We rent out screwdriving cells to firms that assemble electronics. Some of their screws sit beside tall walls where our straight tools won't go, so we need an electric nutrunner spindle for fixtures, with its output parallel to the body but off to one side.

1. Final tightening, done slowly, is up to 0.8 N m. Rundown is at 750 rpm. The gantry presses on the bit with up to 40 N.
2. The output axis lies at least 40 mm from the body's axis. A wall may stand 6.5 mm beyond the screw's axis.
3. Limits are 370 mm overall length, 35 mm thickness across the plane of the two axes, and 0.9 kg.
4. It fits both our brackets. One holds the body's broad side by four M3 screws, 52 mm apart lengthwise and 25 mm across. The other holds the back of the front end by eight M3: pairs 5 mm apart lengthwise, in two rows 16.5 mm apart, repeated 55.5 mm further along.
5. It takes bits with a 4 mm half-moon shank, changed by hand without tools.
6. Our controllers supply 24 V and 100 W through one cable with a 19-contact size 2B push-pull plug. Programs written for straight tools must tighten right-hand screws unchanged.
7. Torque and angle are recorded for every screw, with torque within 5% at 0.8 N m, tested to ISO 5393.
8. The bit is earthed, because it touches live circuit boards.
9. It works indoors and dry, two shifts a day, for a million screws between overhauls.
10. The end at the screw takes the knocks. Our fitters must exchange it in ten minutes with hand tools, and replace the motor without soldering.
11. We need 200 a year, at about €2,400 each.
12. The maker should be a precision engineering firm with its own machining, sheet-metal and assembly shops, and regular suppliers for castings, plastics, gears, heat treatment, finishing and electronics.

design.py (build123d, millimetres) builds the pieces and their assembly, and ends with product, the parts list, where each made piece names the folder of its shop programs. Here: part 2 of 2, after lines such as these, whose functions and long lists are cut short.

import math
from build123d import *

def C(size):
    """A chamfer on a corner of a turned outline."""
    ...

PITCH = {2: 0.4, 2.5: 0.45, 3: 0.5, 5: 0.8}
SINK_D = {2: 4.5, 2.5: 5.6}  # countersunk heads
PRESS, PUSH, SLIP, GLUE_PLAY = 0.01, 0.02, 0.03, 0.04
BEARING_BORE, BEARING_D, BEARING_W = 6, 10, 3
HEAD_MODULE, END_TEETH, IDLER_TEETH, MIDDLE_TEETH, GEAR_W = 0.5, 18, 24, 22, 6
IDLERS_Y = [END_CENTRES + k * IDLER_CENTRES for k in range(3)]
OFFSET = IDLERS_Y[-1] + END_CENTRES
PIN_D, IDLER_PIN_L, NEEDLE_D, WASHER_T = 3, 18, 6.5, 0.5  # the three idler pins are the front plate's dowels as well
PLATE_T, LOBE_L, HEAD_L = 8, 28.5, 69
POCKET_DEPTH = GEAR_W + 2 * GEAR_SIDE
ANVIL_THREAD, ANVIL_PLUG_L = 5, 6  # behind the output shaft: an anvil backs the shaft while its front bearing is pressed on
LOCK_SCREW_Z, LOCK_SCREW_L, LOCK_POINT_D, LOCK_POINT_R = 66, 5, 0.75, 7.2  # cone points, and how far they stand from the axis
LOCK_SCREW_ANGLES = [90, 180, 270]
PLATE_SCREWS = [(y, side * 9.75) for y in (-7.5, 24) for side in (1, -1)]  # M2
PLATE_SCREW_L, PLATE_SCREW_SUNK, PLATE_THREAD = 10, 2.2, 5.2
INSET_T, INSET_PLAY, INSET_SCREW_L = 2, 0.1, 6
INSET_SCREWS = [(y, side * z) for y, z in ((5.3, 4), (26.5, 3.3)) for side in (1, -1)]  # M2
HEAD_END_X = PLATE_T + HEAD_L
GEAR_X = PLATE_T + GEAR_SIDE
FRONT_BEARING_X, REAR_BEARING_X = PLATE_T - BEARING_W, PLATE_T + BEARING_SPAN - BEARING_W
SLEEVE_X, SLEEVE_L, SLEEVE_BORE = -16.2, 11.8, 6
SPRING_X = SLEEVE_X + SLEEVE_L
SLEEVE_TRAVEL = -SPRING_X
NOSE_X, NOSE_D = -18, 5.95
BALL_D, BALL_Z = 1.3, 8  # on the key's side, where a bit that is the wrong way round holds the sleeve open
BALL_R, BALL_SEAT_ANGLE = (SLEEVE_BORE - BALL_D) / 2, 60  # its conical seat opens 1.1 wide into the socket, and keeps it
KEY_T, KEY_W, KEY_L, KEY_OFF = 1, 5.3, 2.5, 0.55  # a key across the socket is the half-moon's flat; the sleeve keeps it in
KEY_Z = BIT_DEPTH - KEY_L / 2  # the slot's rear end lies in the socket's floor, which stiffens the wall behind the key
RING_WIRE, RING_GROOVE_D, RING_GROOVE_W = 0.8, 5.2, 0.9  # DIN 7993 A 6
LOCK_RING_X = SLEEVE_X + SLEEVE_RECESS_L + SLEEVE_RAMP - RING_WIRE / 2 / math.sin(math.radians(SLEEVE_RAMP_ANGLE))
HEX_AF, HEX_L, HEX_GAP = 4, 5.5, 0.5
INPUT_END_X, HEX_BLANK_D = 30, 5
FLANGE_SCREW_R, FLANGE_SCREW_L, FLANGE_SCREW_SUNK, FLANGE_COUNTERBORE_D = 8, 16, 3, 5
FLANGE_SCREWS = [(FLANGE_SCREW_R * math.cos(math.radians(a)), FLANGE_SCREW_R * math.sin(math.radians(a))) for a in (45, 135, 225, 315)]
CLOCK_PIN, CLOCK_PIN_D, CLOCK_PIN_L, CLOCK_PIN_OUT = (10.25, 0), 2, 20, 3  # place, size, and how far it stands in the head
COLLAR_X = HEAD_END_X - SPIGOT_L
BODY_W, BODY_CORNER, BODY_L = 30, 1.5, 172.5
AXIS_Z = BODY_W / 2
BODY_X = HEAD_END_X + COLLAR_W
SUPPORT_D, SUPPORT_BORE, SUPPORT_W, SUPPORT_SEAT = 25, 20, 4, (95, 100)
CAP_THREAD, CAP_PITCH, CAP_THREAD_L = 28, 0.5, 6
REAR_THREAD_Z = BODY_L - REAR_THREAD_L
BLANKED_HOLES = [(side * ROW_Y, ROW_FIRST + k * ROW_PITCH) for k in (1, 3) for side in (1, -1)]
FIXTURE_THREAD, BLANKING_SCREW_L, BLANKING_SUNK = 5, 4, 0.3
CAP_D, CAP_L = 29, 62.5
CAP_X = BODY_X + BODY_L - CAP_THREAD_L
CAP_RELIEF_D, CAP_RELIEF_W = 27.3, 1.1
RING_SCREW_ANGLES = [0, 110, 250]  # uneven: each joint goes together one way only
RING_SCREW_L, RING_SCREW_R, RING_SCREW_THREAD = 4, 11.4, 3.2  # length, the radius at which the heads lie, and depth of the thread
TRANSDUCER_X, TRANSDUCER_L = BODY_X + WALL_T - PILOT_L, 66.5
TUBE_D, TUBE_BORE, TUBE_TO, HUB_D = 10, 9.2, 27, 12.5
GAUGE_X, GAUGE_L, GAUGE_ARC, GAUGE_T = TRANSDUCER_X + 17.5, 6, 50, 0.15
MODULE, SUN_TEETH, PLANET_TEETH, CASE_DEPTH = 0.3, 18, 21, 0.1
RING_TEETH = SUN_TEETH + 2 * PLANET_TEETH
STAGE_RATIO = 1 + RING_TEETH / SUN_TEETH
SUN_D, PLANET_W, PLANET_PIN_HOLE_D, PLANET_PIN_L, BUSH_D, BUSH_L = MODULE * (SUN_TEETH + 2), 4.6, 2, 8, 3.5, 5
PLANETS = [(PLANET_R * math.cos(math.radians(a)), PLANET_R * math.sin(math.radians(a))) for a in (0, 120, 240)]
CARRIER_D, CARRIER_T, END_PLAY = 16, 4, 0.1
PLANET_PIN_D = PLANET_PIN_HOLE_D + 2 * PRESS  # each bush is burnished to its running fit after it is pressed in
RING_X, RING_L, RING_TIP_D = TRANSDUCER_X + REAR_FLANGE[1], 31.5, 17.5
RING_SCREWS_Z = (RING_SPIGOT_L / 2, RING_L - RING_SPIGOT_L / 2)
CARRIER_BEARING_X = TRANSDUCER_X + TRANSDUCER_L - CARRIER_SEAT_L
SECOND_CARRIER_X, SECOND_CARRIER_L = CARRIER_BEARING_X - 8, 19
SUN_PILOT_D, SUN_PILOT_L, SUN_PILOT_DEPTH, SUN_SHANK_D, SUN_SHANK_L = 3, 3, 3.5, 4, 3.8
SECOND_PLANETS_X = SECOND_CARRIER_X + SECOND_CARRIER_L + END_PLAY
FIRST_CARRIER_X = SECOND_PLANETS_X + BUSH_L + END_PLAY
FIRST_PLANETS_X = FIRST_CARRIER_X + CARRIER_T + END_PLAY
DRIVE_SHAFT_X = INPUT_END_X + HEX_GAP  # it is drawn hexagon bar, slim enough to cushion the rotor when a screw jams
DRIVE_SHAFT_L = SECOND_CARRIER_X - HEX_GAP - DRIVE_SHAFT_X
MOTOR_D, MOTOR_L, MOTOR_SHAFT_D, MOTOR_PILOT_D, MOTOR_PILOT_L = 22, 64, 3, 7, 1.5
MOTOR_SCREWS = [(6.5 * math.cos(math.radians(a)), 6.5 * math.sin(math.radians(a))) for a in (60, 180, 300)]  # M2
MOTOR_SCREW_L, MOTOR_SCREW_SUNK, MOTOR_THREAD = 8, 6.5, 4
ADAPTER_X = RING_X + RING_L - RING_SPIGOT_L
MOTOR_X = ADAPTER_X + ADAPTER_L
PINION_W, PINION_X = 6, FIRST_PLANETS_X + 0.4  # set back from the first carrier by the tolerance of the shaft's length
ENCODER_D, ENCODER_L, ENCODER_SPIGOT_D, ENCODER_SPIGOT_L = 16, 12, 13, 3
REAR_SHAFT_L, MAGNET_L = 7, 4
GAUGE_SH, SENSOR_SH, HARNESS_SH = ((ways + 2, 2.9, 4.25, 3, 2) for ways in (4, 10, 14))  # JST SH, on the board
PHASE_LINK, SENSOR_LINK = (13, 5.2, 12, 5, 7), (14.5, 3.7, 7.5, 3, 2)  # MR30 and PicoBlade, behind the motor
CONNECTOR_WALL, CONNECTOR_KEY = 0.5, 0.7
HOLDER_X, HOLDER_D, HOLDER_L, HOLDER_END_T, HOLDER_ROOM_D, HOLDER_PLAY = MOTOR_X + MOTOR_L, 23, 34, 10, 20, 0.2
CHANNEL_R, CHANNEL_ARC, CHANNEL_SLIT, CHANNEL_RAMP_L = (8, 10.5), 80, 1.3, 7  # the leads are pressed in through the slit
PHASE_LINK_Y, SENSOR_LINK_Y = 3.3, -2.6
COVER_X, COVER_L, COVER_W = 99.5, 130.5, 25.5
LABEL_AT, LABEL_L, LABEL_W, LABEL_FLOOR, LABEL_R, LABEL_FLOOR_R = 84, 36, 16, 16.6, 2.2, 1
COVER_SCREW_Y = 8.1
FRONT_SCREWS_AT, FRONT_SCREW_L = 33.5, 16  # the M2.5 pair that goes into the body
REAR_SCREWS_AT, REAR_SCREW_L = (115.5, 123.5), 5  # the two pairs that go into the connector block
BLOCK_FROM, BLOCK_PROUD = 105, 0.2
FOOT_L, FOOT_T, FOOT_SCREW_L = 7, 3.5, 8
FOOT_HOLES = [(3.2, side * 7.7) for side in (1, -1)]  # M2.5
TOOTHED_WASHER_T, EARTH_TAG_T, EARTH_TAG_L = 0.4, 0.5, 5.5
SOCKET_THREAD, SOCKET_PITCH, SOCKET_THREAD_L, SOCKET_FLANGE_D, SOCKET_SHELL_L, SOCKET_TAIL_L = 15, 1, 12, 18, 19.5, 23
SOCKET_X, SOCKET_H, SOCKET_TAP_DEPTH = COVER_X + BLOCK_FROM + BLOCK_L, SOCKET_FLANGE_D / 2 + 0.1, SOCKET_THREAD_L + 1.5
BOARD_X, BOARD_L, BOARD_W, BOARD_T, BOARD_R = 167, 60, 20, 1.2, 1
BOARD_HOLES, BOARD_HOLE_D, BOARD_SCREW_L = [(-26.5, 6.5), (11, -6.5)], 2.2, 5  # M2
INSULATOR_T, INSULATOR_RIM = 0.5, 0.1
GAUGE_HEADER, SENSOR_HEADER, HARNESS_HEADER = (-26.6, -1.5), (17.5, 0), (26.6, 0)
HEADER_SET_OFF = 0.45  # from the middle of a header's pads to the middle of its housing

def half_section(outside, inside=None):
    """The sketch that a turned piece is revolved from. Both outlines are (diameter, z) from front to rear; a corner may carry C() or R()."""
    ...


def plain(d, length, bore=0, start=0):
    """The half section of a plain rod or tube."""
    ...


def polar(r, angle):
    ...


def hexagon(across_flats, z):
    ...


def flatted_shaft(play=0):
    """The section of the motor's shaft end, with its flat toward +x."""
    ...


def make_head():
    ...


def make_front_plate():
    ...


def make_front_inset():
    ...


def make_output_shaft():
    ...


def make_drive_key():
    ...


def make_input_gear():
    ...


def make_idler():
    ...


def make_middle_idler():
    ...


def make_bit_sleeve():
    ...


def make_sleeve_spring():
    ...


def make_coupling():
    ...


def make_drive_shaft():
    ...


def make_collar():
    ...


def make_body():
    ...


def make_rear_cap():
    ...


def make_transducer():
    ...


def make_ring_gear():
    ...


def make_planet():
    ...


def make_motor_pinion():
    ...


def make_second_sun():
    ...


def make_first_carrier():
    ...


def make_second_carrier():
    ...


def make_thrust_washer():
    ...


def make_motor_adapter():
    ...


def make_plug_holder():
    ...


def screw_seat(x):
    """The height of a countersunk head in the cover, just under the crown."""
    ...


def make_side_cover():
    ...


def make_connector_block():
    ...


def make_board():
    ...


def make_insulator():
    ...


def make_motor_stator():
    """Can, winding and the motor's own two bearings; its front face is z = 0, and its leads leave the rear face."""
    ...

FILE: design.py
def make_motor_rotor():
    with BuildPart() as rotor:
        shoulder, d = PINION_X + PINION_W - MOTOR_X, MOTOR_SHAFT_D
        extrude(Plane.XY.offset(shoulder) * flatted_shaft(), PINION_W, dir=(0, 0, -1))
        revolve(half_section([(d, shoulder), (d, 7.05), (10, 7.05), (10, MOTOR_L - 7.05), (d, MOTOR_L - 7.05), (d, MOTOR_L + REAR_SHAFT_L, C(0.3))]), Axis.Z)
    return rotor.part


def make_encoder():
    bore = ENCODER_SPIGOT_D + GLUE_PLAY
    with BuildPart() as case:
        revolve(half_section([(ENCODER_D, 0), (ENCODER_D, ENCODER_L, C(0.5))], [(bore, 0, C(0.3)), (bore, 9), (0, 9), (0, ENCODER_L)]), Axis.Z)
    return case.part


def make_encoder_magnet():
    bore = MOTOR_SHAFT_D + GLUE_PLAY
    with BuildPart() as hub:
        revolve(half_section([(8, 0), (8, MAGNET_L)], [(bore, 0, C(0.2)), (bore, 3), (0, 3), (0, MAGNET_L)]), Axis.Z)
    return hub.part


def make_strain_gauge():
    with BuildPart() as foil:
        revolve(plain(TUBE_D + 2 * GAUGE_T, GAUGE_L, TUBE_D, -GAUGE_L / 2).rotate(Axis.Z, -GAUGE_ARC / 2), Axis.Z, GAUGE_ARC)
    return foil.part


def make_socket():
    """Round push-pull socket of size 2B; z = 0 is the underside of its flange. Its solder cups are one solid"""
    insert, shell, mouth, deep = 9.6, 13.5, 12, 12
    with BuildPart() as socket:
        outside = [(insert, -SOCKET_TAIL_L), (insert, -SOCKET_SHELL_L), (shell, -SOCKET_SHELL_L, C(0.3)), (shell, -SOCKET_THREAD_L), (SOCKET_THREAD, -SOCKET_THREAD_L, C(0.6)),
                   (SOCKET_THREAD, 0), (SOCKET_FLANGE_D, 0), (SOCKET_FLANGE_D, 1.8, C(0.6))]
        revolve(half_section(outside, [(0, -SOCKET_TAIL_L), (0, -7), (insert, -7), (insert, 1.8 - deep), (mouth, 1.8 - deep), (mouth, 1.8, C(0.3))]), Axis.Z)
        with BuildSketch(Plane.XY.offset(1.8 - deep)):
            with Locations((0, mouth / 2)):
                Rectangle(1.5, 1.4)
        extrude(amount=deep, mode=Mode.SUBTRACT)
        with BuildSketch(Plane.XY.offset(-7)):
            for r, count in ((0, 1), (1.85, 6), (3.6, 12)):
                with PolarLocations(r, count):
                    Circle(0.7 / 2)
        extrude(amount=-4, mode=Mode.SUBTRACT)
    return socket.part


def connector_nose(width, thickness):
    """The section that a plug has in its socket; one cut corner keys it."""
    with BuildSketch() as section:
        Rectangle(thickness - 2 * CONNECTOR_WALL, width - 2 * CONNECTOR_WALL)
        chamfer(section.vertices().sort_by_distance((thickness, width))[0], CONNECTOR_KEY)
    return section.sketch


def make_plug_socket(width, thickness, length, nose, grip):
    """A header or in-line socket; its mouth is z = 0, and looks along z."""
    with BuildPart() as socket:
        Box(thickness, width, length, align=(Align.CENTER, Align.CENTER, Align.MAX))
        extrude(connector_nose(width, thickness), nose, dir=(0, 0, -1), mode=Mode.SUBTRACT)
    return socket.part


def make_plug(width, thickness, length, nose, grip):
    # Its ribs and contacts, which grip in the socket, are one tight nose
    with BuildPart() as plug:
        Box(thickness - 0.2, width - 0.2, grip, align=(Align.CENTER, Align.CENTER, Align.MIN))
        extrude(connector_nose(width + PUSH, thickness + PUSH), nose, dir=(0, 0, -1))
    return plug.part


def make_earth_tag():
    with BuildPart() as tag:
        with BuildSketch():
            Circle(5.2 / 2)
            Rectangle(EARTH_TAG_L, 2.2, align=(Align.MAX, Align.CENTER))
            Circle(2.7 / 2, mode=Mode.SUBTRACT)
        extrude(amount=EARTH_TAG_T)
    return tag.part


def make_toothed_washer():
    # Pressed flat, without its teeth
    with BuildPart() as washer:
        revolve(plain(5.5, TOOTHED_WASHER_T, 2.7), Axis.Z)
    return washer.part


def make_inner_ring():
    with BuildPart() as ring:
        revolve(half_section([(7.3, 0), (7.3, BEARING_W)], [(BEARING_BORE, 0, C(0.15)), (BEARING_BORE, BEARING_W, C(0.15))]), Axis.Z)
    return ring.part


def make_outer_ring():
    """With its balls and shields, which lie below the faces."""
    with BuildPart() as ring:
        inside = [(8.8, 0), (8.8, 0.2), (7.35, 0.2), (7.35, BEARING_W - 0.2), (8.8, BEARING_W - 0.2), (8.8, BEARING_W)]
        revolve(half_section([(BEARING_D, 0, C(0.15)), (BEARING_D, BEARING_W, C(0.15))], inside), Axis.Z)
    return ring.part


def make_support_bearing():
    # Its rings turn against each other by 0.2 degrees only, and are one solid
    with BuildPart() as bearing:
        revolve(half_section([(SUPPORT_D, 0, C(0.2)), (SUPPORT_D, SUPPORT_W, C(0.2))], [(SUPPORT_BORE, 0, C(0.2)), (SUPPORT_BORE, SUPPORT_W, C(0.2))]), Axis.Z)
        for z in (0, SUPPORT_W - 0.3):
            revolve(plain(23.4, 0.3, 21.6, z), Axis.Z, mode=Mode.SUBTRACT)
    return bearing.part


def make_needle_bush():
    # Cup, cage and needles are one solid
    with BuildPart() as bush:
        revolve(half_section([(NEEDLE_D, 0, C(0.3)), (NEEDLE_D, GEAR_W, C(0.3))], [(PIN_D + SLIP, 0), (PIN_D + SLIP, GEAR_W)]), Axis.Z)
    return bush.part


def make_planet_bush():
    with BuildPart() as bush:
        revolve(half_section([(BUSH_D, 0, C(0.2)), (BUSH_D, BUSH_L, C(0.2))], [(PLANET_PIN_D + SLIP, 0, C(0.1)), (PLANET_PIN_D + SLIP, BUSH_L, C(0.1))]), Axis.Z)
    return bush.part


def make_idler_washer():
    with BuildPart() as washer:
        revolve(plain(7, WASHER_T, 3.2), Axis.Z)
    return washer.part


def make_wire_ring():
    with BuildPart() as ring:
        Torus((RING_GROOVE_D + RING_WIRE) / 2, RING_WIRE / 2, major_angle=340)
    return ring.part


def make_ball():
    with BuildPart() as ball:
        Sphere(BALL_D / 2)
    return ball.part


def make_label():
    with BuildPart() as label:
        with BuildSketch():
            RectangleRounded(LABEL_L - 4, LABEL_W - 2.5, 1)
        extrude(amount=0.1)
    return label.part


def make_pin(d, length):
    with BuildPart() as pin:
        revolve(half_section([(d, 0, C(d / 10)), (d, length, C(d / 10))]), Axis.Z)
    return pin.part


def make_cap_screw(d, length):
    head, key = {2: (3.8, 1.5), 2.5: (4.5, 2)}[d]
    with BuildPart() as screw:
        revolve(half_section([(d, -length, C(0.12 * d)), (d, 0), (head, 0), (head, d, C(0.08 * d))]), Axis.Z)
        extrude(hexagon(key, 0.45 * d), d, mode=Mode.SUBTRACT)
    return screw.part


def make_sunk_screw(d, length):
    with BuildPart() as screw:
        revolve(half_section([(d, -length, C(0.1 * d)), (d, (d - SINK_D[d]) / 2), (SINK_D[d], 0)]), Axis.Z)
        extrude(hexagon({2: 1.3, 2.5: 1.5}[d], -0.44 * d), d, mode=Mode.SUBTRACT)
    return screw.part


def make_set_screw(d, length, point):
    """point: the diameter of its tip."""
    key, deep = {3: (1.5, 1.56), 5: (2.5, 2.34)}[d]
    with BuildPart() as screw:
        revolve(half_section([(d, -length, C((d - point) / 2)), (d, 0)]), Axis.Z)
        extrude(hexagon(key, -deep), d, mode=Mode.SUBTRACT)
    return screw.part


def along(x, y=0, z=0, turn=0):
    """The place of a piece whose z runs along the tool, y and z away from the motor axis."""
    return Plane((x, y, AXIS_Z + z), x_dir=(0, 1, 0), z_dir=(1, 0, 0)).location * Rot(0, 0, turn)


def from_front(x, y=0, z=0):
    """The place of a screw that is put in from the front."""
    return along(x, y, z) * Rot(180, 0, 0)


def from_outside(x, r, angle):
    """The place of a screw that points at the motor axis."""
    return along(x, turn=angle) * Rot(0, 90, 0) * Pos(0, 0, r)


def on_side(x, z=0, out=0):
    """The place of a piece on the body's cover side."""
    return Plane((x, -AXIS_Z - out, AXIS_Z + z), x_dir=(1, 0, 0), z_dir=(0, -1, 0)).location


def lead(d, colour, *points):
    """A cable through points (x, distance out toward the cover, height above the motor axis)."""
    spots = [Vector(x, -out, AXIS_Z + z) for x, out, z in points]
    ways = [(after - before).normalized() for before, after in zip([spots[0], *spots], [*spots[1:], spots[-1]])]
    return {"d": d, "finish": colour, "through": [["frame", list(spot), list(way)] for spot, way in zip(spots, ways)]}


def around(x, r, angle):
    """A point of a lead that lies round the motor axis; the angle is 0 toward the cover."""
    return x, *polar(r, math.radians(angle))


def half_turn(x, way, start, end):
    """The points of a lead that turns back at x, swinging toward the rear (1) or the front (-1); start and end are (out, height)."""
    r = math.dist(start, end) / 2
    return [(x + way * r * math.sin(k * math.pi / 8), *(a + (b - a) * (1 - math.cos(k * math.pi / 8)) / 2 for a, b in zip(start, end))) for k in range(9)]


def s_bend(start, end):
    """The points of a lead that steps aside between two places, and runs along the tool at both."""
    return [(start[0] + (end[0] - start[0]) * k / 6, *(a + (b - a) * (1 - math.cos(k * math.pi / 6)) / 2 for a, b in zip(start[1:], end[1:]))) for k in range(7)]


def thread(male, d, pitch, start, end):
    return {"male": male, "d": d, "pitch": pitch, "from": [0, 0, start], "to": [0, 0, end]}


def copies(name, *numbers):
    return [f"{name}-{n}" for n in numbers]


if __name__ == "__main__":
    inner_ring, outer_ring = make_inner_ring(), make_outer_ring()
    planet, planet_bush, planet_pin = make_planet(), make_planet_bush(), make_pin(PLANET_PIN_D, PLANET_PIN_L)
    idler, needle_bush, idler_pin, idler_washer = make_idler(), make_needle_bush(), make_pin(PIN_D, IDLER_PIN_L), make_idler_washer()
    coupling, wire_ring, gauge, toothed_washer = make_coupling(), make_wire_ring(), make_strain_gauge(), make_toothed_washer()
    lock_screw, blanking_screw = make_set_screw(3, LOCK_SCREW_L, LOCK_POINT_D), make_set_screw(3, BLANKING_SCREW_L, 2.3)
    plate_screw, motor_screw = make_cap_screw(2, PLATE_SCREW_L), make_cap_screw(2, MOTOR_SCREW_L)
    board_screw, flange_screw, block_screw = make_cap_screw(2, BOARD_SCREW_L), make_cap_screw(2.5, FLANGE_SCREW_L), make_cap_screw(2.5, FOOT_SCREW_L)
    inset_screw, ring_screw = make_sunk_screw(2, INSET_SCREW_L), make_sunk_screw(2, RING_SCREW_L)
    front_screw, rear_screw = make_sunk_screw(2.5, FRONT_SCREW_L), make_sunk_screw(2.5, REAR_SCREW_L)
    front_seats, rear_seats = ([on_side(COVER_X + x, side * COVER_SCREW_Y, screw_seat(x)) for x in places for side in (1, -1)] for places in ([FRONT_SCREWS_AT], REAR_SCREWS_AT))
    feet = [on_side(COVER_X + BLOCK_FROM + x, z, FOOT_T) for x, z in FOOT_HOLES]

    # Output, input, second carrier
    bearings = [along(x, y) for y in (OFFSET, 0) for x in (FRONT_BEARING_X, REAR_BEARING_X)] + [along(CARRIER_BEARING_X + k * BEARING_W) for k in (0, 1)]
    stages = [FIRST_PLANETS_X, SECOND_PLANETS_X]
    output = along(NOSE_X, OFFSET)

    # The mouths of the connectors: two lie on the board and look at its ends, one stands on it, and two look rearward from the plug holder
    BOARD_TOP, LINK_X = INSULATOR_T + BOARD_T, HOLDER_X + HOLDER_L
    LYING_OUT, LYING_MOUTH = AXIS_Z + BOARD_TOP + GAUGE_SH[1] / 2, HEADER_SET_OFF + GAUGE_SH[2] / 2
    GAUGE_MOUTH_X, SENSOR_MOUTH_X, HARNESS_MOUTH_X = BOARD_X + GAUGE_HEADER[0] - LYING_MOUTH, BOARD_X + SENSOR_HEADER[0] - HEADER_SET_OFF, BOARD_X + HARNESS_HEADER[0] + LYING_MOUTH
    gauge_mouth, harness_mouth = from_front(GAUGE_MOUTH_X, -LYING_OUT, GAUGE_HEADER[1]), along(HARNESS_MOUTH_X, -LYING_OUT, HARNESS_HEADER[1])
    sensor_mouth = on_side(SENSOR_MOUTH_X, SENSOR_HEADER[1], BOARD_TOP + SENSOR_SH[2])
    phase_link, sensor_link = along(LINK_X, PHASE_LINK_Y), along(LINK_X, SENSOR_LINK_Y)

    assembly = Compound(children=[
        along(BODY_X) * make_body(),  # Body-1
        along(COLLAR_X) * make_collar(),  # Collar-1
        along(CAP_X) * make_rear_cap(),  # Rear cap-1
        along(PLATE_T) * make_head(),  # Head-1
        along(0) * make_front_plate(),  # Front plate-1
        along(0) * make_front_inset(),  # Front inset-1
        on_side(COVER_X) * make_side_cover(),  # Side cover-1
        on_side(COVER_X + LABEL_AT, out=LABEL_FLOOR) * make_label(),  # Rating label-1
        on_side(COVER_X + BLOCK_FROM) * make_connector_block(),  # Connector block-1
        along(SOCKET_X, -AXIS_Z - SOCKET_H) * make_socket(),  # Socket-1
        on_side(BOARD_X) * make_insulator(),  # Insulator-1
        on_side(BOARD_X, out=INSULATOR_T) * make_board(),  # Board-1
        gauge_mouth * make_plug_socket(*GAUGE_SH),  # Gauge header-1
        gauge_mouth * make_plug(*GAUGE_SH),  # Gauge plug-1
        sensor_mouth * make_plug_socket(*SENSOR_SH),  # Sensor header-1
        sensor_mouth * make_plug(*SENSOR_SH),  # Sensor plug-1
        harness_mouth * make_plug_socket(*HARNESS_SH),  # Harness header-1
        harness_mouth * make_plug(*HARNESS_SH),  # Harness plug-1
        along(HOLDER_X) * make_plug_holder(),  # Plug holder-1
        phase_link * make_plug_socket(*PHASE_LINK),  # Phase socket-1
        phase_link * make_plug(*PHASE_LINK),  # Phase plug-1
        sensor_link * make_plug_socket(*SENSOR_LINK),  # Motor sensor socket-1
        sensor_link * make_plug(*SENSOR_LINK),  # Motor sensor plug-1
        feet[0] * Pos(0, 0, TOOTHED_WASHER_T) * make_earth_tag(),  # Earth tag-1
        along(TRANSDUCER_X) * make_transducer(),  # Transducer-1
        *[along(GAUGE_X, turn=90 * k) * gauge for k in range(4)],  # Strain gauge
        along(RING_X) * make_ring_gear(),  # Ring gear-1
        along(ADAPTER_X - WASHER_T) * make_thrust_washer(),  # Thrust washer-1
        along(ADAPTER_X) * make_motor_adapter(),  # Motor adapter-1
        along(RING_X + RING_L) * make_support_bearing(),  # Support bearing-1
        along(MOTOR_X) * make_motor_stator(),  # Motor stator-1
        along(MOTOR_X) * make_motor_rotor(),  # Motor rotor-1
        along(MOTOR_X + MOTOR_L) * make_encoder(),  # Encoder-1
        along(MOTOR_X + MOTOR_L + REAR_SHAFT_L + 1 - MAGNET_L) * make_encoder_magnet(),  # Encoder magnet-1
        along(PINION_X) * make_motor_pinion(),  # Motor pinion-1
        *[along(x + (BUSH_L - PLANET_W) / 2, *at) * planet for x in stages for at in PLANETS],  # Planet
        *[along(x, *at) * planet_bush for x in stages for at in PLANETS],  # Planet bush
        *[along(x + BUSH_L - 2 * END_PLAY - PLANET_PIN_L, *at) * planet_pin for x in stages for at in PLANETS],  # Planet pin
        along(FIRST_CARRIER_X) * make_first_carrier(),  # First carrier-1
        along(SECOND_PLANETS_X - SUN_PILOT_L) * make_second_sun(),  # Second sun-1
        along(SECOND_CARRIER_X) * make_second_carrier(),  # Second carrier-1
        *[along(x - HEX_L) * coupling for x in (DRIVE_SHAFT_X + DRIVE_SHAFT_L, INPUT_END_X)],  # Coupling
        along(DRIVE_SHAFT_X) * make_drive_shaft(),  # Drive shaft-1
        along(FRONT_BEARING_X) * make_input_gear(),  # Input gear-1
        *[along(GEAR_X, y, turn=180 / IDLER_TEETH) * idler for y in IDLERS_Y[::2]],  # Idler
        along(GEAR_X, IDLERS_Y[1]) * make_middle_idler(),  # Middle idler-1
        *[along(GEAR_X, y) * needle_bush for y in IDLERS_Y],  # Needle bush
        *[along(INSET_T + 0.2, y) * idler_pin for y in IDLERS_Y],  # Idler pin
        *[along(x, y) * idler_washer for x in (PLATE_T + POCKET_DEPTH - WASHER_T, PLATE_T) for y in IDLERS_Y],  # Idler washer
        output * make_output_shaft(),  # Output shaft-1
        output * Pos(-BALL_R, 0, BALL_Z) * make_ball(),  # Latch ball-1
        output * Pos(-KEY_OFF - KEY_T / 2, 0, KEY_Z) * Plane.YZ.location * make_drive_key(),  # Drive key-1
        along(SLEEVE_X, OFFSET) * make_bit_sleeve(),  # Bit sleeve-1
        along(SPRING_X, OFFSET) * make_sleeve_spring(),  # Sleeve spring-1
        along(LOCK_RING_X, OFFSET) * wire_ring,  # Wire ring-1
        along(CARRIER_BEARING_X - RING_WIRE / 2) * wire_ring,  # Wire ring-2
        *[place * inner_ring for place in bearings],  # Bearing inner ring
        *[place * outer_ring for place in bearings],  # Bearing outer ring
        along(HEAD_END_X - CLOCK_PIN_OUT, *CLOCK_PIN) * make_pin(CLOCK_PIN_D, CLOCK_PIN_L),  # Clocking pin-1
        along(PLATE_T + LOBE_L - BLANKING_SUNK, OFFSET) * make_set_screw(ANVIL_THREAD, ANVIL_PLUG_L, 3.8),  # Anvil plug-1
        *[Pos(BODY_X + z, y, BODY_W - BLANKING_SUNK) * blanking_screw for y, z in BLANKED_HOLES],  # Blanking screw
        *[from_front(PLATE_SCREW_SUNK, *at) * plate_screw for at in PLATE_SCREWS],  # Plate screw
        *[from_front(0, *at) * inset_screw for at in INSET_SCREWS],  # Inset screw
        *[from_front(HEAD_END_X + FLANGE_SCREW_SUNK, *at) * flange_screw for at in FLANGE_SCREWS],  # Flange screw
        *[from_front(ADAPTER_X + MOTOR_SCREW_SUNK, *at) * motor_screw for at in MOTOR_SCREWS],  # Motor screw
        *[from_outside(RING_X + z, RING_SCREW_R, a) * ring_screw for z in RING_SCREWS_Z for a in RING_SCREW_ANGLES],  # Ring screw
        *[from_outside(PLATE_T + LOCK_SCREW_Z, LOCK_POINT_R + LOCK_SCREW_L, a) * lock_screw for a in LOCK_SCREW_ANGLES],  # Lock screw
        *[on_side(BOARD_X + x, z, BOARD_TOP) * board_screw for x, z in BOARD_HOLES],  # Board screw
        *[place * front_screw for place in front_seats],  # Front cover screw
        *[place * rear_screw for place in rear_seats],  # Rear cover screw
        *[place * toothed_washer for place in feet],  # Toothed washer
        *[place * Pos(0, 0, TOOTHED_WASHER_T + tag) * block_screw for place, tag in zip(feet, (EARTH_TAG_T, 0))],  # Block screw
    ])

    FRONT, REAR, UP, SIDE = [-1, 0, 0], [1, 0, 0], [0, 0, 1], [0, -1, 0]
    SILVER, GEAR_STEEL, SHAFT_STEEL = "anodised aluminium", "case-hardening steel 16MnCr5", "alloy steel 42CrMo4"
    MOTOR = "brushless motor 22 x 64, 24 V 74 W, 59 mNm rated, 70 mNm peak, 3 mm shaft with flat, with Hall sensors and thermistor"
    ENCODER = "magnetic encoder 16 x 12, 5 V, 256 lines"
    BEARING = "ball bearing MR106ZZ MC5 6x10x3, conductive grease"  # the wide clearance is taken up by the press fits
    IDLERS = ["Idler-1", "Middle idler-1", "Idler-2"]

    def hinge(name, x, y=0, z=0, on="frame"):
        """A positive turn of the spindle tightens a right-hand screw."""
        return {"name": name, "type": "hinge", "on": on, "moves": name, "at": [x, y, AXIS_Z + z], "axis": FRONT}

    def put(names, way, travel):
        return {"put": [names] if isinstance(names, str) else names, "from": way, "travel": travel}

    def bearing(n):
        return [f"Bearing inner ring-{n}", f"Bearing outer ring-{n}"]

    def facing(angle):
        return [0, *polar(1, math.radians(angle))]

    def connector(name, grams, finish="white plastic"):
        return {"bought": name, "material": "PA6", "finish": finish, "grams": grams}

    # The harness dives through the rear window, lies side by side on the motor's can, runs through the holder's channel, and turns back into the motor's sockets.
    TAIL_X, TAIL_OUT, ON_CAN, IN_CHANNEL = SOCKET_X - SOCKET_TAIL_L, AXIS_Z + SOCKET_H, MOTOR_D / 2 + 0.7, 9.4
    PHASES = [("red plastic", 9, -3.5), ("black plastic", 16, 0), ("white plastic", 23, 3.5)]  # colour, angle on the can, and height of its contact

    def to_link(angle, link_y, grip, height):
        out = around(0, IN_CHANNEL, angle)[1:]
        return [*[around(x, ON_CAN, angle) for x in (218, 235, HOLDER_X - 1)], around(HOLDER_X + CHANNEL_RAMP_L, IN_CHANNEL + 0.3, angle),
                around(HOLDER_X + ENCODER_L, IN_CHANNEL, angle), (LINK_X, *out), *half_turn(LINK_X + grip + 1, 1, out, (-link_y, height)), (LINK_X + grip, -link_y, height)]

    def phase(colour, angle, height):
        contact, window = (TAIL_OUT + 2, height * 0.8), around(0, 13.6, angle - 2)[1:]
        return lead(1.1, colour, (TAIL_X, *contact), *half_turn(TAIL_X - 1, -1, contact, window), *to_link(angle, PHASE_LINK_Y, PHASE_LINK[4], height))

    def pigtail(d, colour, angle, link_y, length, height):
        return lead(d, colour, around(HOLDER_X, IN_CHANNEL, 180 - angle), *s_bend(around(HOLDER_X + ENCODER_L - 1, IN_CHANNEL, 180 - angle), (LINK_X - length, -link_y, height)))

    SENSOR_TOP, EARTH_X, EARTH_Z = AXIS_Z + BOARD_TOP + SENSOR_SH[2] + SENSOR_SH[4], COVER_X + BLOCK_FROM + FOOT_HOLES[0][0] - EARTH_TAG_L + 1, FOOT_HOLES[0][1]
    EARTH_OUT = AXIS_Z + FOOT_T + TOOTHED_WASHER_T + EARTH_TAG_T

    product = {
        "name": "Offset electric nutrunner spindle, 0.8 N m",
        "yearly": 200,
        "pieces": {
            "Body": {"folder": "body", "material": "aluminium 6061-T6", "finish": SILVER, "threads": [thread(False, CAP_THREAD, CAP_PITCH, BODY_L, REAR_THREAD_Z)]},
            "Collar": {"folder": "collar", "material": "stainless steel 303", "finish": "stainless steel"},
            "Rear cap": {"folder": "rear_cap", "material": "aluminium 6061-T6", "finish": "black anodised",
                         "threads": [thread(True, CAP_THREAD, CAP_PITCH, 0, CAP_THREAD_L - CAP_RELIEF_W)]},
            "Head": {"folder": "head", "material": "aluminium 6061-T6", "finish": SILVER},
            "Front plate": {"folder": "front_plate", "material": "aluminium 6061-T6", "finish": SILVER},
            "Front inset": {"folder": "front_inset", "material": "stainless steel 304", "finish": "stainless steel"},
            "Side cover": {"folder": "side_cover", "material": "aluminium 6061-T6", "finish": SILVER},
            "Connector block": {"folder": "connector_block", "material": "aluminium 6061-T6", "finish": "aluminium"},  # bare: it carries the earth
            "Insulator": {"folder": "insulator", "material": "PET", "finish": "white plastic"},
            "Board": {"folder": "board", "material": "FR4", "finish": "green plastic"},
            "Plug holder": {"folder": "plug_holder", "material": "PA12", "finish": "grey plastic"},
            "Transducer": {"folder": "transducer", "material": "aluminium 7075-T6", "finish": "aluminium"},
            "Ring gear": {"folder": "ring_gear", "material": GEAR_STEEL, "finish": "steel"},
            "Thrust washer": {"folder": "thrust_washer", "material": "spring steel", "finish": "steel"},
            "Motor adapter": {"folder": "motor_adapter", "material": "aluminium 7075-T6", "finish": "aluminium"},
            "Motor pinion": {"folder": "motor_pinion", "material": GEAR_STEEL, "finish": "steel"},
            "Planet": {"folder": "planet", "material": GEAR_STEEL, "finish": "steel"},
            "First carrier": {"folder": "first_carrier", "material": SHAFT_STEEL, "finish": "steel"},
            "Second sun": {"folder": "second_sun", "material": GEAR_STEEL, "finish": "steel"},
            "Second carrier": {"folder": "second_carrier", "material": SHAFT_STEEL, "finish": "steel"},
            "Coupling": {"folder": "coupling", "material": SHAFT_STEEL, "finish": "blackened steel"},
            "Drive shaft": {"folder": "drive_shaft", "material": SHAFT_STEEL, "finish": "blackened steel"},
            "Input gear": {"folder": "input_gear", "material": GEAR_STEEL, "finish": "steel"},
            "Idler": {"folder": "idler", "material": GEAR_STEEL, "finish": "steel"},
            "Middle idler": {"folder": "middle_idler", "material": GEAR_STEEL, "finish": "steel"},
            "Output shaft": {"folder": "output_shaft", "material": GEAR_STEEL, "finish": "steel"},
            "Drive key": {"folder": "drive_key", "material": "spring steel", "finish": "steel"},
            "Bit sleeve": {"folder": "bit_sleeve", "material": "stainless steel 420", "finish": "stainless steel"},
            "Sleeve spring": {"folder": "sleeve_spring", "material": "stainless steel 304", "finish": "stainless steel"},
            "Motor stator": {"bought": MOTOR, "material": "steel", "finish": "blackened steel", "grams": 108,
                             "threads": [{"male": False, "d": 2, "pitch": PITCH[2], "from": [*at, 0], "to": [*at, MOTOR_THREAD]} for at in MOTOR_SCREWS]},
            "Motor rotor": {"bought": MOTOR, "material": "steel", "finish": "steel", "grams": 32},
            "Encoder": {"bought": ENCODER, "material": "PBT-GF30", "finish": "black plastic", "grams": 4},
            "Encoder magnet": {"bought": ENCODER, "material": "steel", "finish": "nickel", "grams": 1},
            "Strain gauge": {"bought": "foil strain gauge 350 ohm, 45 degree grid, 6 x 4", "material": "PET", "finish": "#c8802a plastic", "grams": 0.01},
            "Socket": {"bought": "keyed push-pull socket size 2B, M15x1, 19 solder contacts of 5 A, 48 V, with earthing tag", "material": "brass", "finish": "chrome", "grams": 16,
                       "threads": [thread(True, SOCKET_THREAD, SOCKET_PITCH, 0, -SOCKET_THREAD_L)]},
            "Gauge header": connector("JST SH header SM04B-SRSS-TB, 4 ways, 1 A", 0.1),
            "Gauge plug": connector("JST SH plug SHR-04V-S, 4 ways, 1 A", 0.05),
            "Sensor header": connector("JST SH header BM10B-SRSS-TB, 10 ways, 1 A", 0.2),
            "Sensor plug": connector("JST SH plug SHR-10V-S, 10 ways, 1 A", 0.1),
            "Harness header": connector("JST SH header SM14B-SRSS-TB, 14 ways, 1 A", 0.3),
            "Harness plug": connector("JST SH plug SHR-14V-S, 14 ways, 1 A", 0.15),
            "Phase socket": connector("keyed in-line connector MR30-M, 3 poles, 15 A", 1.2, "yellow plastic"),
            "Phase plug": connector("keyed in-line plug MR30-FB, 3 poles, 15 A", 1.3, "yellow plastic"),
            "Motor sensor socket": connector("PicoBlade in-line connector 51047-1000, 10 ways, 1 A", 0.4),
            "Motor sensor plug": connector("PicoBlade plug 51021-1000, 10 ways, 1 A", 0.2),
            "Earth tag": {"bought": "tinned solder tag M2.5", "material": "brass", "finish": "tin", "grams": 0.1},
            "Toothed washer": {"bought": "serrated lock washer DIN 6798 A 2.7", "material": "stainless steel 304", "finish": "stainless steel", "grams": 0.05},
            "Rating label": {"bought": "self-adhesive polyester label 32 x 13.5", "material": "PET", "finish": "#d8d6cc plastic", "grams": 0.06},
            "Bearing inner ring": {"bought": BEARING, "material": "steel", "finish": "steel", "grams": 0.3},
            "Bearing outer ring": {"bought": BEARING, "material": "steel", "finish": "steel", "grams": 0.5},
            "Support bearing": {"bought": "thin section ball bearing ET2520 20x25x4", "material": "steel", "finish": "steel", "grams": 4},
            "Needle bush": {"bought": "drawn cup needle bearing HK0306 3x6.5x6", "material": "steel", "finish": "steel", "grams": 1},
            "Planet bush": {"bought": "wrapped PTFE-lined bronze bush 0205 2x3.5x5", "material": "phosphor bronze", "finish": "bronze", "grams": 0.25},
            "Wire ring": {"bought": "round wire snap ring DIN 7993 A 6", "material": "spring steel", "finish": "steel", "grams": 0.07, "flexible": True},
            "Idler washer": {"bought": "ISO7089 M3"},
            "Latch ball": {"bought": f"BALL {BALL_D}"},
            "Planet pin": {"bought": f"hardened and ground oversize dowel pin {PLANET_PIN_D:g}x{PLANET_PIN_L}", "material": "bearing steel 100Cr6", "finish": "steel", "grams": 0.2},
            "Idler pin": {"bought": f"hardened and ground dowel pin ISO 8734 {PIN_D}x{IDLER_PIN_L}", "material": "bearing steel 100Cr6", "finish": "steel", "grams": 1},
            "Clocking pin": {"bought": f"ISO2338 {CLOCK_PIN_D}x{CLOCK_PIN_L}"},
            "Anvil plug": {"bought": f"ISO4026 M{ANVIL_THREAD}x{ANVIL_PLUG_L}", "finish": "stainless steel"},
            "Blanking screw": {"bought": f"ISO4026 M3x{BLANKING_SCREW_L}", "finish": "stainless steel"},
            "Plate screw": {"bought": f"ISO4762 M2x{PLATE_SCREW_L}", "finish": "stainless steel"},
            "Inset screw": {"bought": f"ISO10642 M2x{INSET_SCREW_L}", "finish": "stainless steel"},
            "Flange screw": {"bought": f"ISO4762 M2.5x{FLANGE_SCREW_L}"},
            "Motor screw": {"bought": f"ISO4762 M2x{MOTOR_SCREW_L}"},
            "Ring screw": {"bought": f"ISO10642 M2x{RING_SCREW_L}"},
            "Board screw": {"bought": f"ISO4762 M2x{BOARD_SCREW_L}"},
            "Lock screw": {"bought": f"cone point set screw ISO 4027 M3x{LOCK_SCREW_L}", "material": "stainless steel 304", "finish": "stainless steel", "grams": 0.2,
                           "threads": [thread(True, 3, PITCH[3], 0, (3 - LOCK_POINT_D) / 2 - LOCK_SCREW_L)]},
            "Front cover screw": {"bought": f"ISO10642 M2.5x{FRONT_SCREW_L}", "finish": "stainless steel"},
            "Rear cover screw": {"bought": f"ISO10642 M2.5x{REAR_SCREW_L}", "finish": "stainless steel"},
            "Block screw": {"bought": f"ISO4762 M2.5x{FOOT_SCREW_L}", "finish": "stainless steel"},
        },
        # Motor and ring gear turn by 0.2 degrees as the transducer twists; they stand with the frame
        "bodies": {
            "frame": ["Body-1"],
            "spindle": ["Output shaft-1", "Latch ball-1", "Drive key-1", "Wire ring-1", "Sleeve spring-1", *copies("Bearing inner ring", 1, 2)],
            "sleeve": ["Bit sleeve-1"],
            **{f"idler {n}": [gear, f"Needle bush-{n}"] for n, gear in enumerate(IDLERS, 1)},
            "drive shaft": ["Second carrier-1", "Drive shaft-1", "Input gear-1", "Wire ring-2", *copies("Coupling", 1, 2),
                            *copies("Planet pin", 4, 5, 6), *copies("Bearing inner ring", 3, 4, 5, 6)],
            "first carrier": ["First carrier-1", "Second sun-1", *copies("Planet pin", 1, 2, 3)],
            **{f"planet {n}": [f"Planet-{n}", f"Planet bush-{n}"] for n in range(1, 7)},
            "rotor": ["Motor rotor-1", "Motor pinion-1", "Encoder magnet-1"],
        },
        # Thread locker, which has no join of its own, secures cap and screws; the socket and the block's screws carry the earth, and go in dry
        "joins": [
            *[[f"Planet pin-{n}", "First carrier-1" if n < 4 else "Second carrier-1", "press"] for n in range(1, 7)],
            *[[f"Planet bush-{n}", f"Planet-{n}", "press"] for n in range(1, 7)],
            *[[f"Bearing inner ring-{n}", shaft, "press"] for n, shaft in enumerate(["Output shaft-1"] * 2 + ["Input gear-1"] * 2 + ["Second carrier-1"] * 2, 1)],
            *[[f"Bearing outer ring-{n}", "Transducer-1", "press"] for n in (5, 6)],
            *[[f"Needle bush-{n}", gear, "press"] for n, gear in enumerate(IDLERS, 1)],
            *[[pin, "Head-1", "press"] for pin in copies("Idler pin", 1, 2, 3)],
            *[[foil, "Transducer-1", "glue"] for foil in copies("Strain gauge", 1, 2, 3, 4)],
            *[[f"{name} header-1", "Board-1", "solder"] for name in ("Gauge", "Sensor", "Harness")],
            *[[f"{name} plug-1", f"{name} header-1", "press"] for name in ("Gauge", "Sensor", "Harness")],
            *[[f"{name} socket-1", "Plug holder-1", "glue"] for name in ("Phase", "Motor sensor")],
            *[[f"{name} plug-1", f"{name} socket-1", "press"] for name in ("Phase", "Motor sensor")],
            ["Clocking pin-1", "Collar-1", "press"],
            ["Second sun-1", "First carrier-1", "press"],
            ["Coupling-1", "Drive shaft-1", "glue"],  # retaining compound fills the play; the hexagons carry the torque
            ["Coupling-2", "Input gear-1", "glue"],
            ["Motor pinion-1", "Motor rotor-1", "glue"],
            ["Encoder magnet-1", "Motor rotor-1", "glue"],
            ["Encoder-1", "Motor stator-1", "glue"],
            ["Plug holder-1", "Encoder-1", "glue"],
            ["Rating label-1", "Side cover-1", "glue"],
        ],
        "joints": [
            hinge("spindle", PLATE_T, OFFSET),
            # The sleeve is free to turn on the nose as well
            {"name": "sleeve", "type": "slide", "on": "spindle", "moves": "sleeve", "at": [SPRING_X, OFFSET, AXIS_Z], "axis": REAR, "range": [0, SLEEVE_TRAVEL]},
            *[hinge(f"idler {n}", GEAR_X + GEAR_W / 2, y) for n, y in enumerate(IDLERS_Y, 1)],
            hinge("drive shaft", CARRIER_BEARING_X + BEARING_W),
            hinge("first carrier", FIRST_CARRIER_X),  # it has no bearing in the frame, and is centred by its pilot and its planets
            *[hinge(f"planet {n}", FIRST_PLANETS_X + BUSH_L / 2, *at, on="first carrier") for n, at in enumerate(PLANETS, 1)],
            *[hinge(f"planet {n}", SECOND_PLANETS_X + BUSH_L / 2, *at, on="drive shaft") for n, at in enumerate(PLANETS, 4)],
            hinge("rotor", MOTOR_X),
        ],
        "stops": [
            {"joint": "sleeve", "at": 0, "between": ["Bit sleeve-1", "Wire ring-1"]},
            {"joint": "sleeve", "at": SLEEVE_TRAVEL, "between": ["Bit sleeve-1", "Front plate-1"]},
        ],
        "couples": [
            {"follows": "idler 3", "drive": "spindle", "ratio": -END_TEETH / IDLER_TEETH, "between": [IDLERS[2], "Output shaft-1"]},
            {"follows": "idler 2", "drive": "idler 3", "ratio": -IDLER_TEETH / MIDDLE_TEETH, "between": [IDLERS[1], IDLERS[2]]},
            {"follows": "idler 1", "drive": "idler 2", "ratio": -MIDDLE_TEETH / IDLER_TEETH, "between": [IDLERS[0], IDLERS[1]]},
            {"follows": "drive shaft", "drive": "idler 1", "ratio": -IDLER_TEETH / END_TEETH, "between": ["Input gear-1", IDLERS[0]]},
            *[{"follows": f"planet {n}", "drive": "first carrier" if n < 4 else "drive shaft", "ratio": -RING_TEETH / PLANET_TEETH,
               "between": [f"Planet-{n}", "Ring gear-1"], "planet": True} for n in range(1, 7)],
            {"follows": "first carrier", "drive": "drive shaft", "ratio": STAGE_RATIO, "between": ["Second sun-1", "Planet-4"], "planet": True},
            {"follows": "rotor", "drive": "first carrier", "ratio": STAGE_RATIO, "between": ["Motor pinion-1", "Planet-1"], "planet": True},
        ],
        "springs": [{"copy": "Sleeve spring-1", "from": ["sleeve", [SPRING_X, OFFSET, AXIS_Z]], "to": ["spindle", [FRONT_BEARING_X, OFFSET, AXIS_Z]]}],
        # 59 and 70 mN m x 18.8, at 85% in the reducer and 90% in the head; the peak is 0.95 N m with the motor 50 K warm. 750 rpm are 14,100 at the motor.
        # There is no clutch: the controller slows down before the screw's head seats, and brakes the motor on the transducer's signal.
        "drives": [{"joint": "spindle", "by": ["Motor stator-1", "Motor rotor-1"], "rated": 0.84, "peak": 1.0, "speed": 4500, "brake": False}],
        "tools": [{"on": "Output shaft-1", "at": [NOSE_X, OFFSET, AXIS_Z], "payload_kg": 0.01}],
        # The controller has a cabinet of its own, with the motor's inverter and the stop button, which cuts the drive rail. All passes the socket's 19 contacts.
        # Drive rail: inverter, 24 V, 6 A peak -> two 5 A contacts a phase -> red, black and white leads, ETFE AWG 22, 1.1 thick -> phase plug, 15 A -> motor.
        # Logic rail: controller, 24 V, 0.1 A -> 13 contacts (both grounds share one) -> grey harness -> J4 -> step-down converter on the board, 5 V, 45 mA, for all that follows.
        # Hall sensors and thermistor (blue) and encoder (green) -> motor sensor plug -> violet ribbon of ten cores -> J2, and on through J4 to the controller's inputs.
        # Gauge bridge: yellow cable -> J1 -> balance trimmer and amplifier, 1 V at 0.8 N m -> J4. There is no brake and no fan.
        # Earth: shield -> socket's shell -> green-yellow lead and the bare block -> toothed washers and screws -> body's masked threads and pad -> its masked front face
        # -> collar -> cone points and masked bore of the head -> masked seats -> bearings with conductive grease -> bit. The cover has it by its masked countersinks.
        # The gauges' grids lie at +45 and -45 degrees in turn, and the yellow cable's four cores go to the four copper links between them
        "cables": [
            *[phase(*colour_and_place) for colour_and_place in PHASES],
            *[pigtail(1.1, colour, 3 * height, PHASE_LINK_Y, PHASE_LINK[2], height) for colour, _, height in PHASES],
            pigtail(0.6, "blue plastic", 27, SENSOR_LINK_Y, SENSOR_LINK[2], 2.5),
            lead(0.6, "green plastic", (HOLDER_X + ENCODER_L, -SENSOR_LINK_Y, -3.75), (LINK_X - SENSOR_LINK[2], -SENSOR_LINK_Y, -3.75)),
            lead(0.6, "#7a4a9a plastic", (SENSOR_MOUTH_X, SENSOR_TOP, 0), (SENSOR_MOUTH_X + 1.2, SENSOR_TOP + 3.2, 0), (SENSOR_MOUTH_X + 5, SENSOR_TOP + 4.5, -0.5),
                 (196, SENSOR_TOP + 3, -2.2), (199.3, 21, -2.2), (199.6, 15, -2.2), (203, 12.2, -2.2), *to_link(-11, SENSOR_LINK_Y, SENSOR_LINK[4], 0)),
            lead(1, "grey plastic", *s_bend((HARNESS_MOUTH_X + HARNESS_SH[4], LYING_OUT, -6), (TAIL_X, TAIL_OUT - 1.5, -3.2))),
            lead(1.1, "#9ac21e plastic", (SOCKET_X - SOCKET_SHELL_L, TAIL_OUT + 3.5, 4.6), (TAIL_X, TAIL_OUT + 3.5, 5.6), (EARTH_X + 1, TAIL_OUT + 2, 7), (EARTH_X, TAIL_OUT - 1.5, EARTH_Z),
                 (EARTH_X, EARTH_OUT, EARTH_Z)),
            lead(1, "yellow plastic", (GAUGE_X, 5.65, 0), (110, 6.2, 0), (114.5, 9, 0), (117, 13, 0), (120.5, 17, -0.5), (127, LYING_OUT, GAUGE_HEADER[1]),
                 (GAUGE_MOUTH_X - GAUGE_SH[4], LYING_OUT, GAUGE_HEADER[1])),
            *[lead(0.3, "copper", *[around(GAUGE_X + 2, TUBE_D / 2 + 0.3, 90 * k + a) for a in (10, 27, 45, 63, 80)]) for k in range(4)],
        ],
        # Reducer and head are each filled a third with synthetic PTFE gear grease, NLGI 1, as their gears go in; it lies in the hexagons that slide too.
        "order": [
            {"group": "second stage", "steps": [
                {"put": ["Second carrier-1"]}, put(copies("Planet pin", 4, 5, 6), REAR, 10), put(bearing(6), FRONT, 20), put(bearing(5), FRONT, 20),
                {"put": ["Wire ring-2"], "in_place": "opened"}]},
            {"group": "first stage", "steps": [{"put": ["First carrier-1"]}, put("Second sun-1", FRONT, 10), put(copies("Planet pin", 1, 2, 3), REAR, 10)]},
            *[{"group": f"planet {n}", "steps": [{"put": [f"Planet-{n}"]}, put(f"Planet bush-{n}", FRONT, 10)]} for n in range(1, 7)],
            {"group": "shaft", "steps": [{"put": ["Drive shaft-1"]}, put("Coupling-1", REAR, 10)]},
            {"group": "motor", "steps": [
                {"put": ["Motor stator-1", "Motor rotor-1"]}, put("Motor pinion-1", FRONT, 10), put("Motor adapter-1", FRONT, 20),
                put(copies("Motor screw", 1, 2, 3), FRONT, 20), put("Support bearing-1", FRONT, 20), put("Encoder magnet-1", REAR, 10), put("Encoder-1", REAR, 15),
                put("Plug holder-1", REAR, 15),  # the motor's leads are drawn out through its pockets, and get their sockets there
                put(["Phase socket-1", "Motor sensor socket-1"], REAR, 15)]},
            {"group": "drive", "steps": [
                {"put": ["Transducer-1"]}, *[put(f"Strain gauge-{k + 1}", facing(90 * k), 15) for k in range(4)], put("@shaft", REAR, 130),
                put("@second stage", REAR, 20),  # into the transducer warmed to 100 C, so that no force passes the balls
                put("Ring gear-1", REAR, 20), *[put(f"Ring screw-{n}", facing(a), 8) for n, a in enumerate(RING_SCREW_ANGLES, 1)],
                *[put(f"@planet {n}", REAR, 25) for n in (4, 5, 6)], put("@first stage", REAR, 25), *[put(f"@planet {n}", REAR, 15) for n in (1, 2, 3)],
                put("Thrust washer-1", REAR, 10), put("@motor", REAR, 15), *[put(f"Ring screw-{n}", facing(a), 8) for n, a in enumerate(RING_SCREW_ANGLES, 4)]]},
            {"group": "output", "steps": [{"put": ["Output shaft-1"]}, put(bearing(2), REAR, 10)]},
            {"group": "input", "steps": [{"put": ["Input gear-1"]}, put(bearing(4), REAR, 15), put("Coupling-2", REAR, 10)]},
            *[{"group": f"idler {n}", "steps": [{"put": [gear]}, put(f"Needle bush-{n}", FRONT, 10)]} for n, gear in enumerate(IDLERS, 1)],
            {"group": "head", "steps": [
                {"put": ["Head-1"]}, put(copies("Idler pin", 1, 2, 3), FRONT, 20), put(copies("Idler washer", 1, 2, 3), FRONT, 20),
                put("@input", FRONT, 35), put("@output", FRONT, 25), *[put(f"@idler {n}", FRONT, 40) for n in (1, 2, 3)], put(copies("Idler washer", 4, 5, 6), FRONT, 30),
                # Each shaft stands on an anvil for its front bearing, the output through the plug's hole and the input through the head's bore: no force passes the balls
                put(bearing(1), FRONT, 30), put(bearing(3), FRONT, 10), put("Anvil plug-1", REAR, 10),
                put("Front plate-1", FRONT, 30), put(copies("Plate screw", 1, 2, 3, 4), FRONT, 35), put("Front inset-1", FRONT, 25), put(copies("Inset screw", 1, 2, 3, 4), FRONT, 30),
                put("Drive key-1", UP, 20), put("Latch ball-1", SIDE, 10), put("Sleeve spring-1", FRONT, 30),
                put("Bit sleeve-1", FRONT, 20), {"put": ["Wire ring-1"], "in_place": "opened"}]},
            {"group": "collar", "steps": [{"put": ["Collar-1"]}, put("Clocking pin-1", FRONT, 35)]},
            {"group": "board", "steps": [{"put": ["Board-1"]}, put(["Gauge header-1", "Sensor header-1", "Harness header-1"], SIDE, 10)]},
            {"group": "inlet", "steps": [{"put": ["Connector block-1"]}, put("Socket-1", REAR, 25)]},  # its leads are soldered on the bench, and end in plugs
            {"put": ["Body-1"]}, put(copies("Blanking screw", 1, 2, 3, 4), UP, 8),
            put("Insulator-1", SIDE, 10), put("@board", SIDE, 10), put(copies("Board screw", 1, 2), SIDE, 12), put("Sensor plug-1", SIDE, 8),
            put("@inlet", SIDE, 15),  # the motor's two plugs go ahead, through the window and out of the empty body's rear end
            put(copies("Toothed washer", 1, 2), SIDE, 20), put("Earth tag-1", SIDE, 20), put(copies("Block screw", 1, 2), SIDE, 25), put("Harness plug-1", REAR, 4),
            put("@drive", REAR, 230),  # the gauge's plug rides in the transducer's waist, and is lifted out of the front window
            put("@collar", FRONT, 70), put(copies("Flange screw", 1, 2, 3, 4), FRONT, 35),
            put("Gauge plug-1", FRONT, 6), put(["Phase plug-1", "Motor sensor plug-1"], REAR, 10), put("Rear cap-1", REAR, 45),
            put("@head", FRONT, 60), *[put(f"Lock screw-{n}", facing(a), 12) for n, a in enumerate(LOCK_SCREW_ANGLES, 1)],
            put("Side cover-1", SIDE, 25),  # after the bridge is balanced on the trimmer
            put(copies("Front cover screw", 1, 2) + copies("Rear cover screw", 1, 2, 3, 4), SIDE, 30), put("Rating label-1", SIDE, 10),
        ],
        "show": [
            {"move": {"sleeve": SLEEVE_TRAVEL}, "seconds": 0.6},
            {"move": {"sleeve": 0}, "seconds": 0.4},
            {"move": {"spindle": -180}, "seconds": 1},
            {"move": {"spindle": 1260}, "seconds": 2.4, "steady": True},
            {"move": {"spindle": 1350}, "seconds": 1.2},
            {"move": {"spindle": 1340}, "seconds": 0.4},
        ],
        "spec": {"grams": 710, "volts": 24, "watts": 100, "size": [CAP_X + CAP_L - NOSE_X, None, BODY_W],
                 "loads": [{"joint": "spindle", "newton_metres": 0.8}, {"on": "Output shaft-1", "newtons": 40, "way": REAR, "at": [NOSE_X, OFFSET, AXIS_Z]}]},
    }
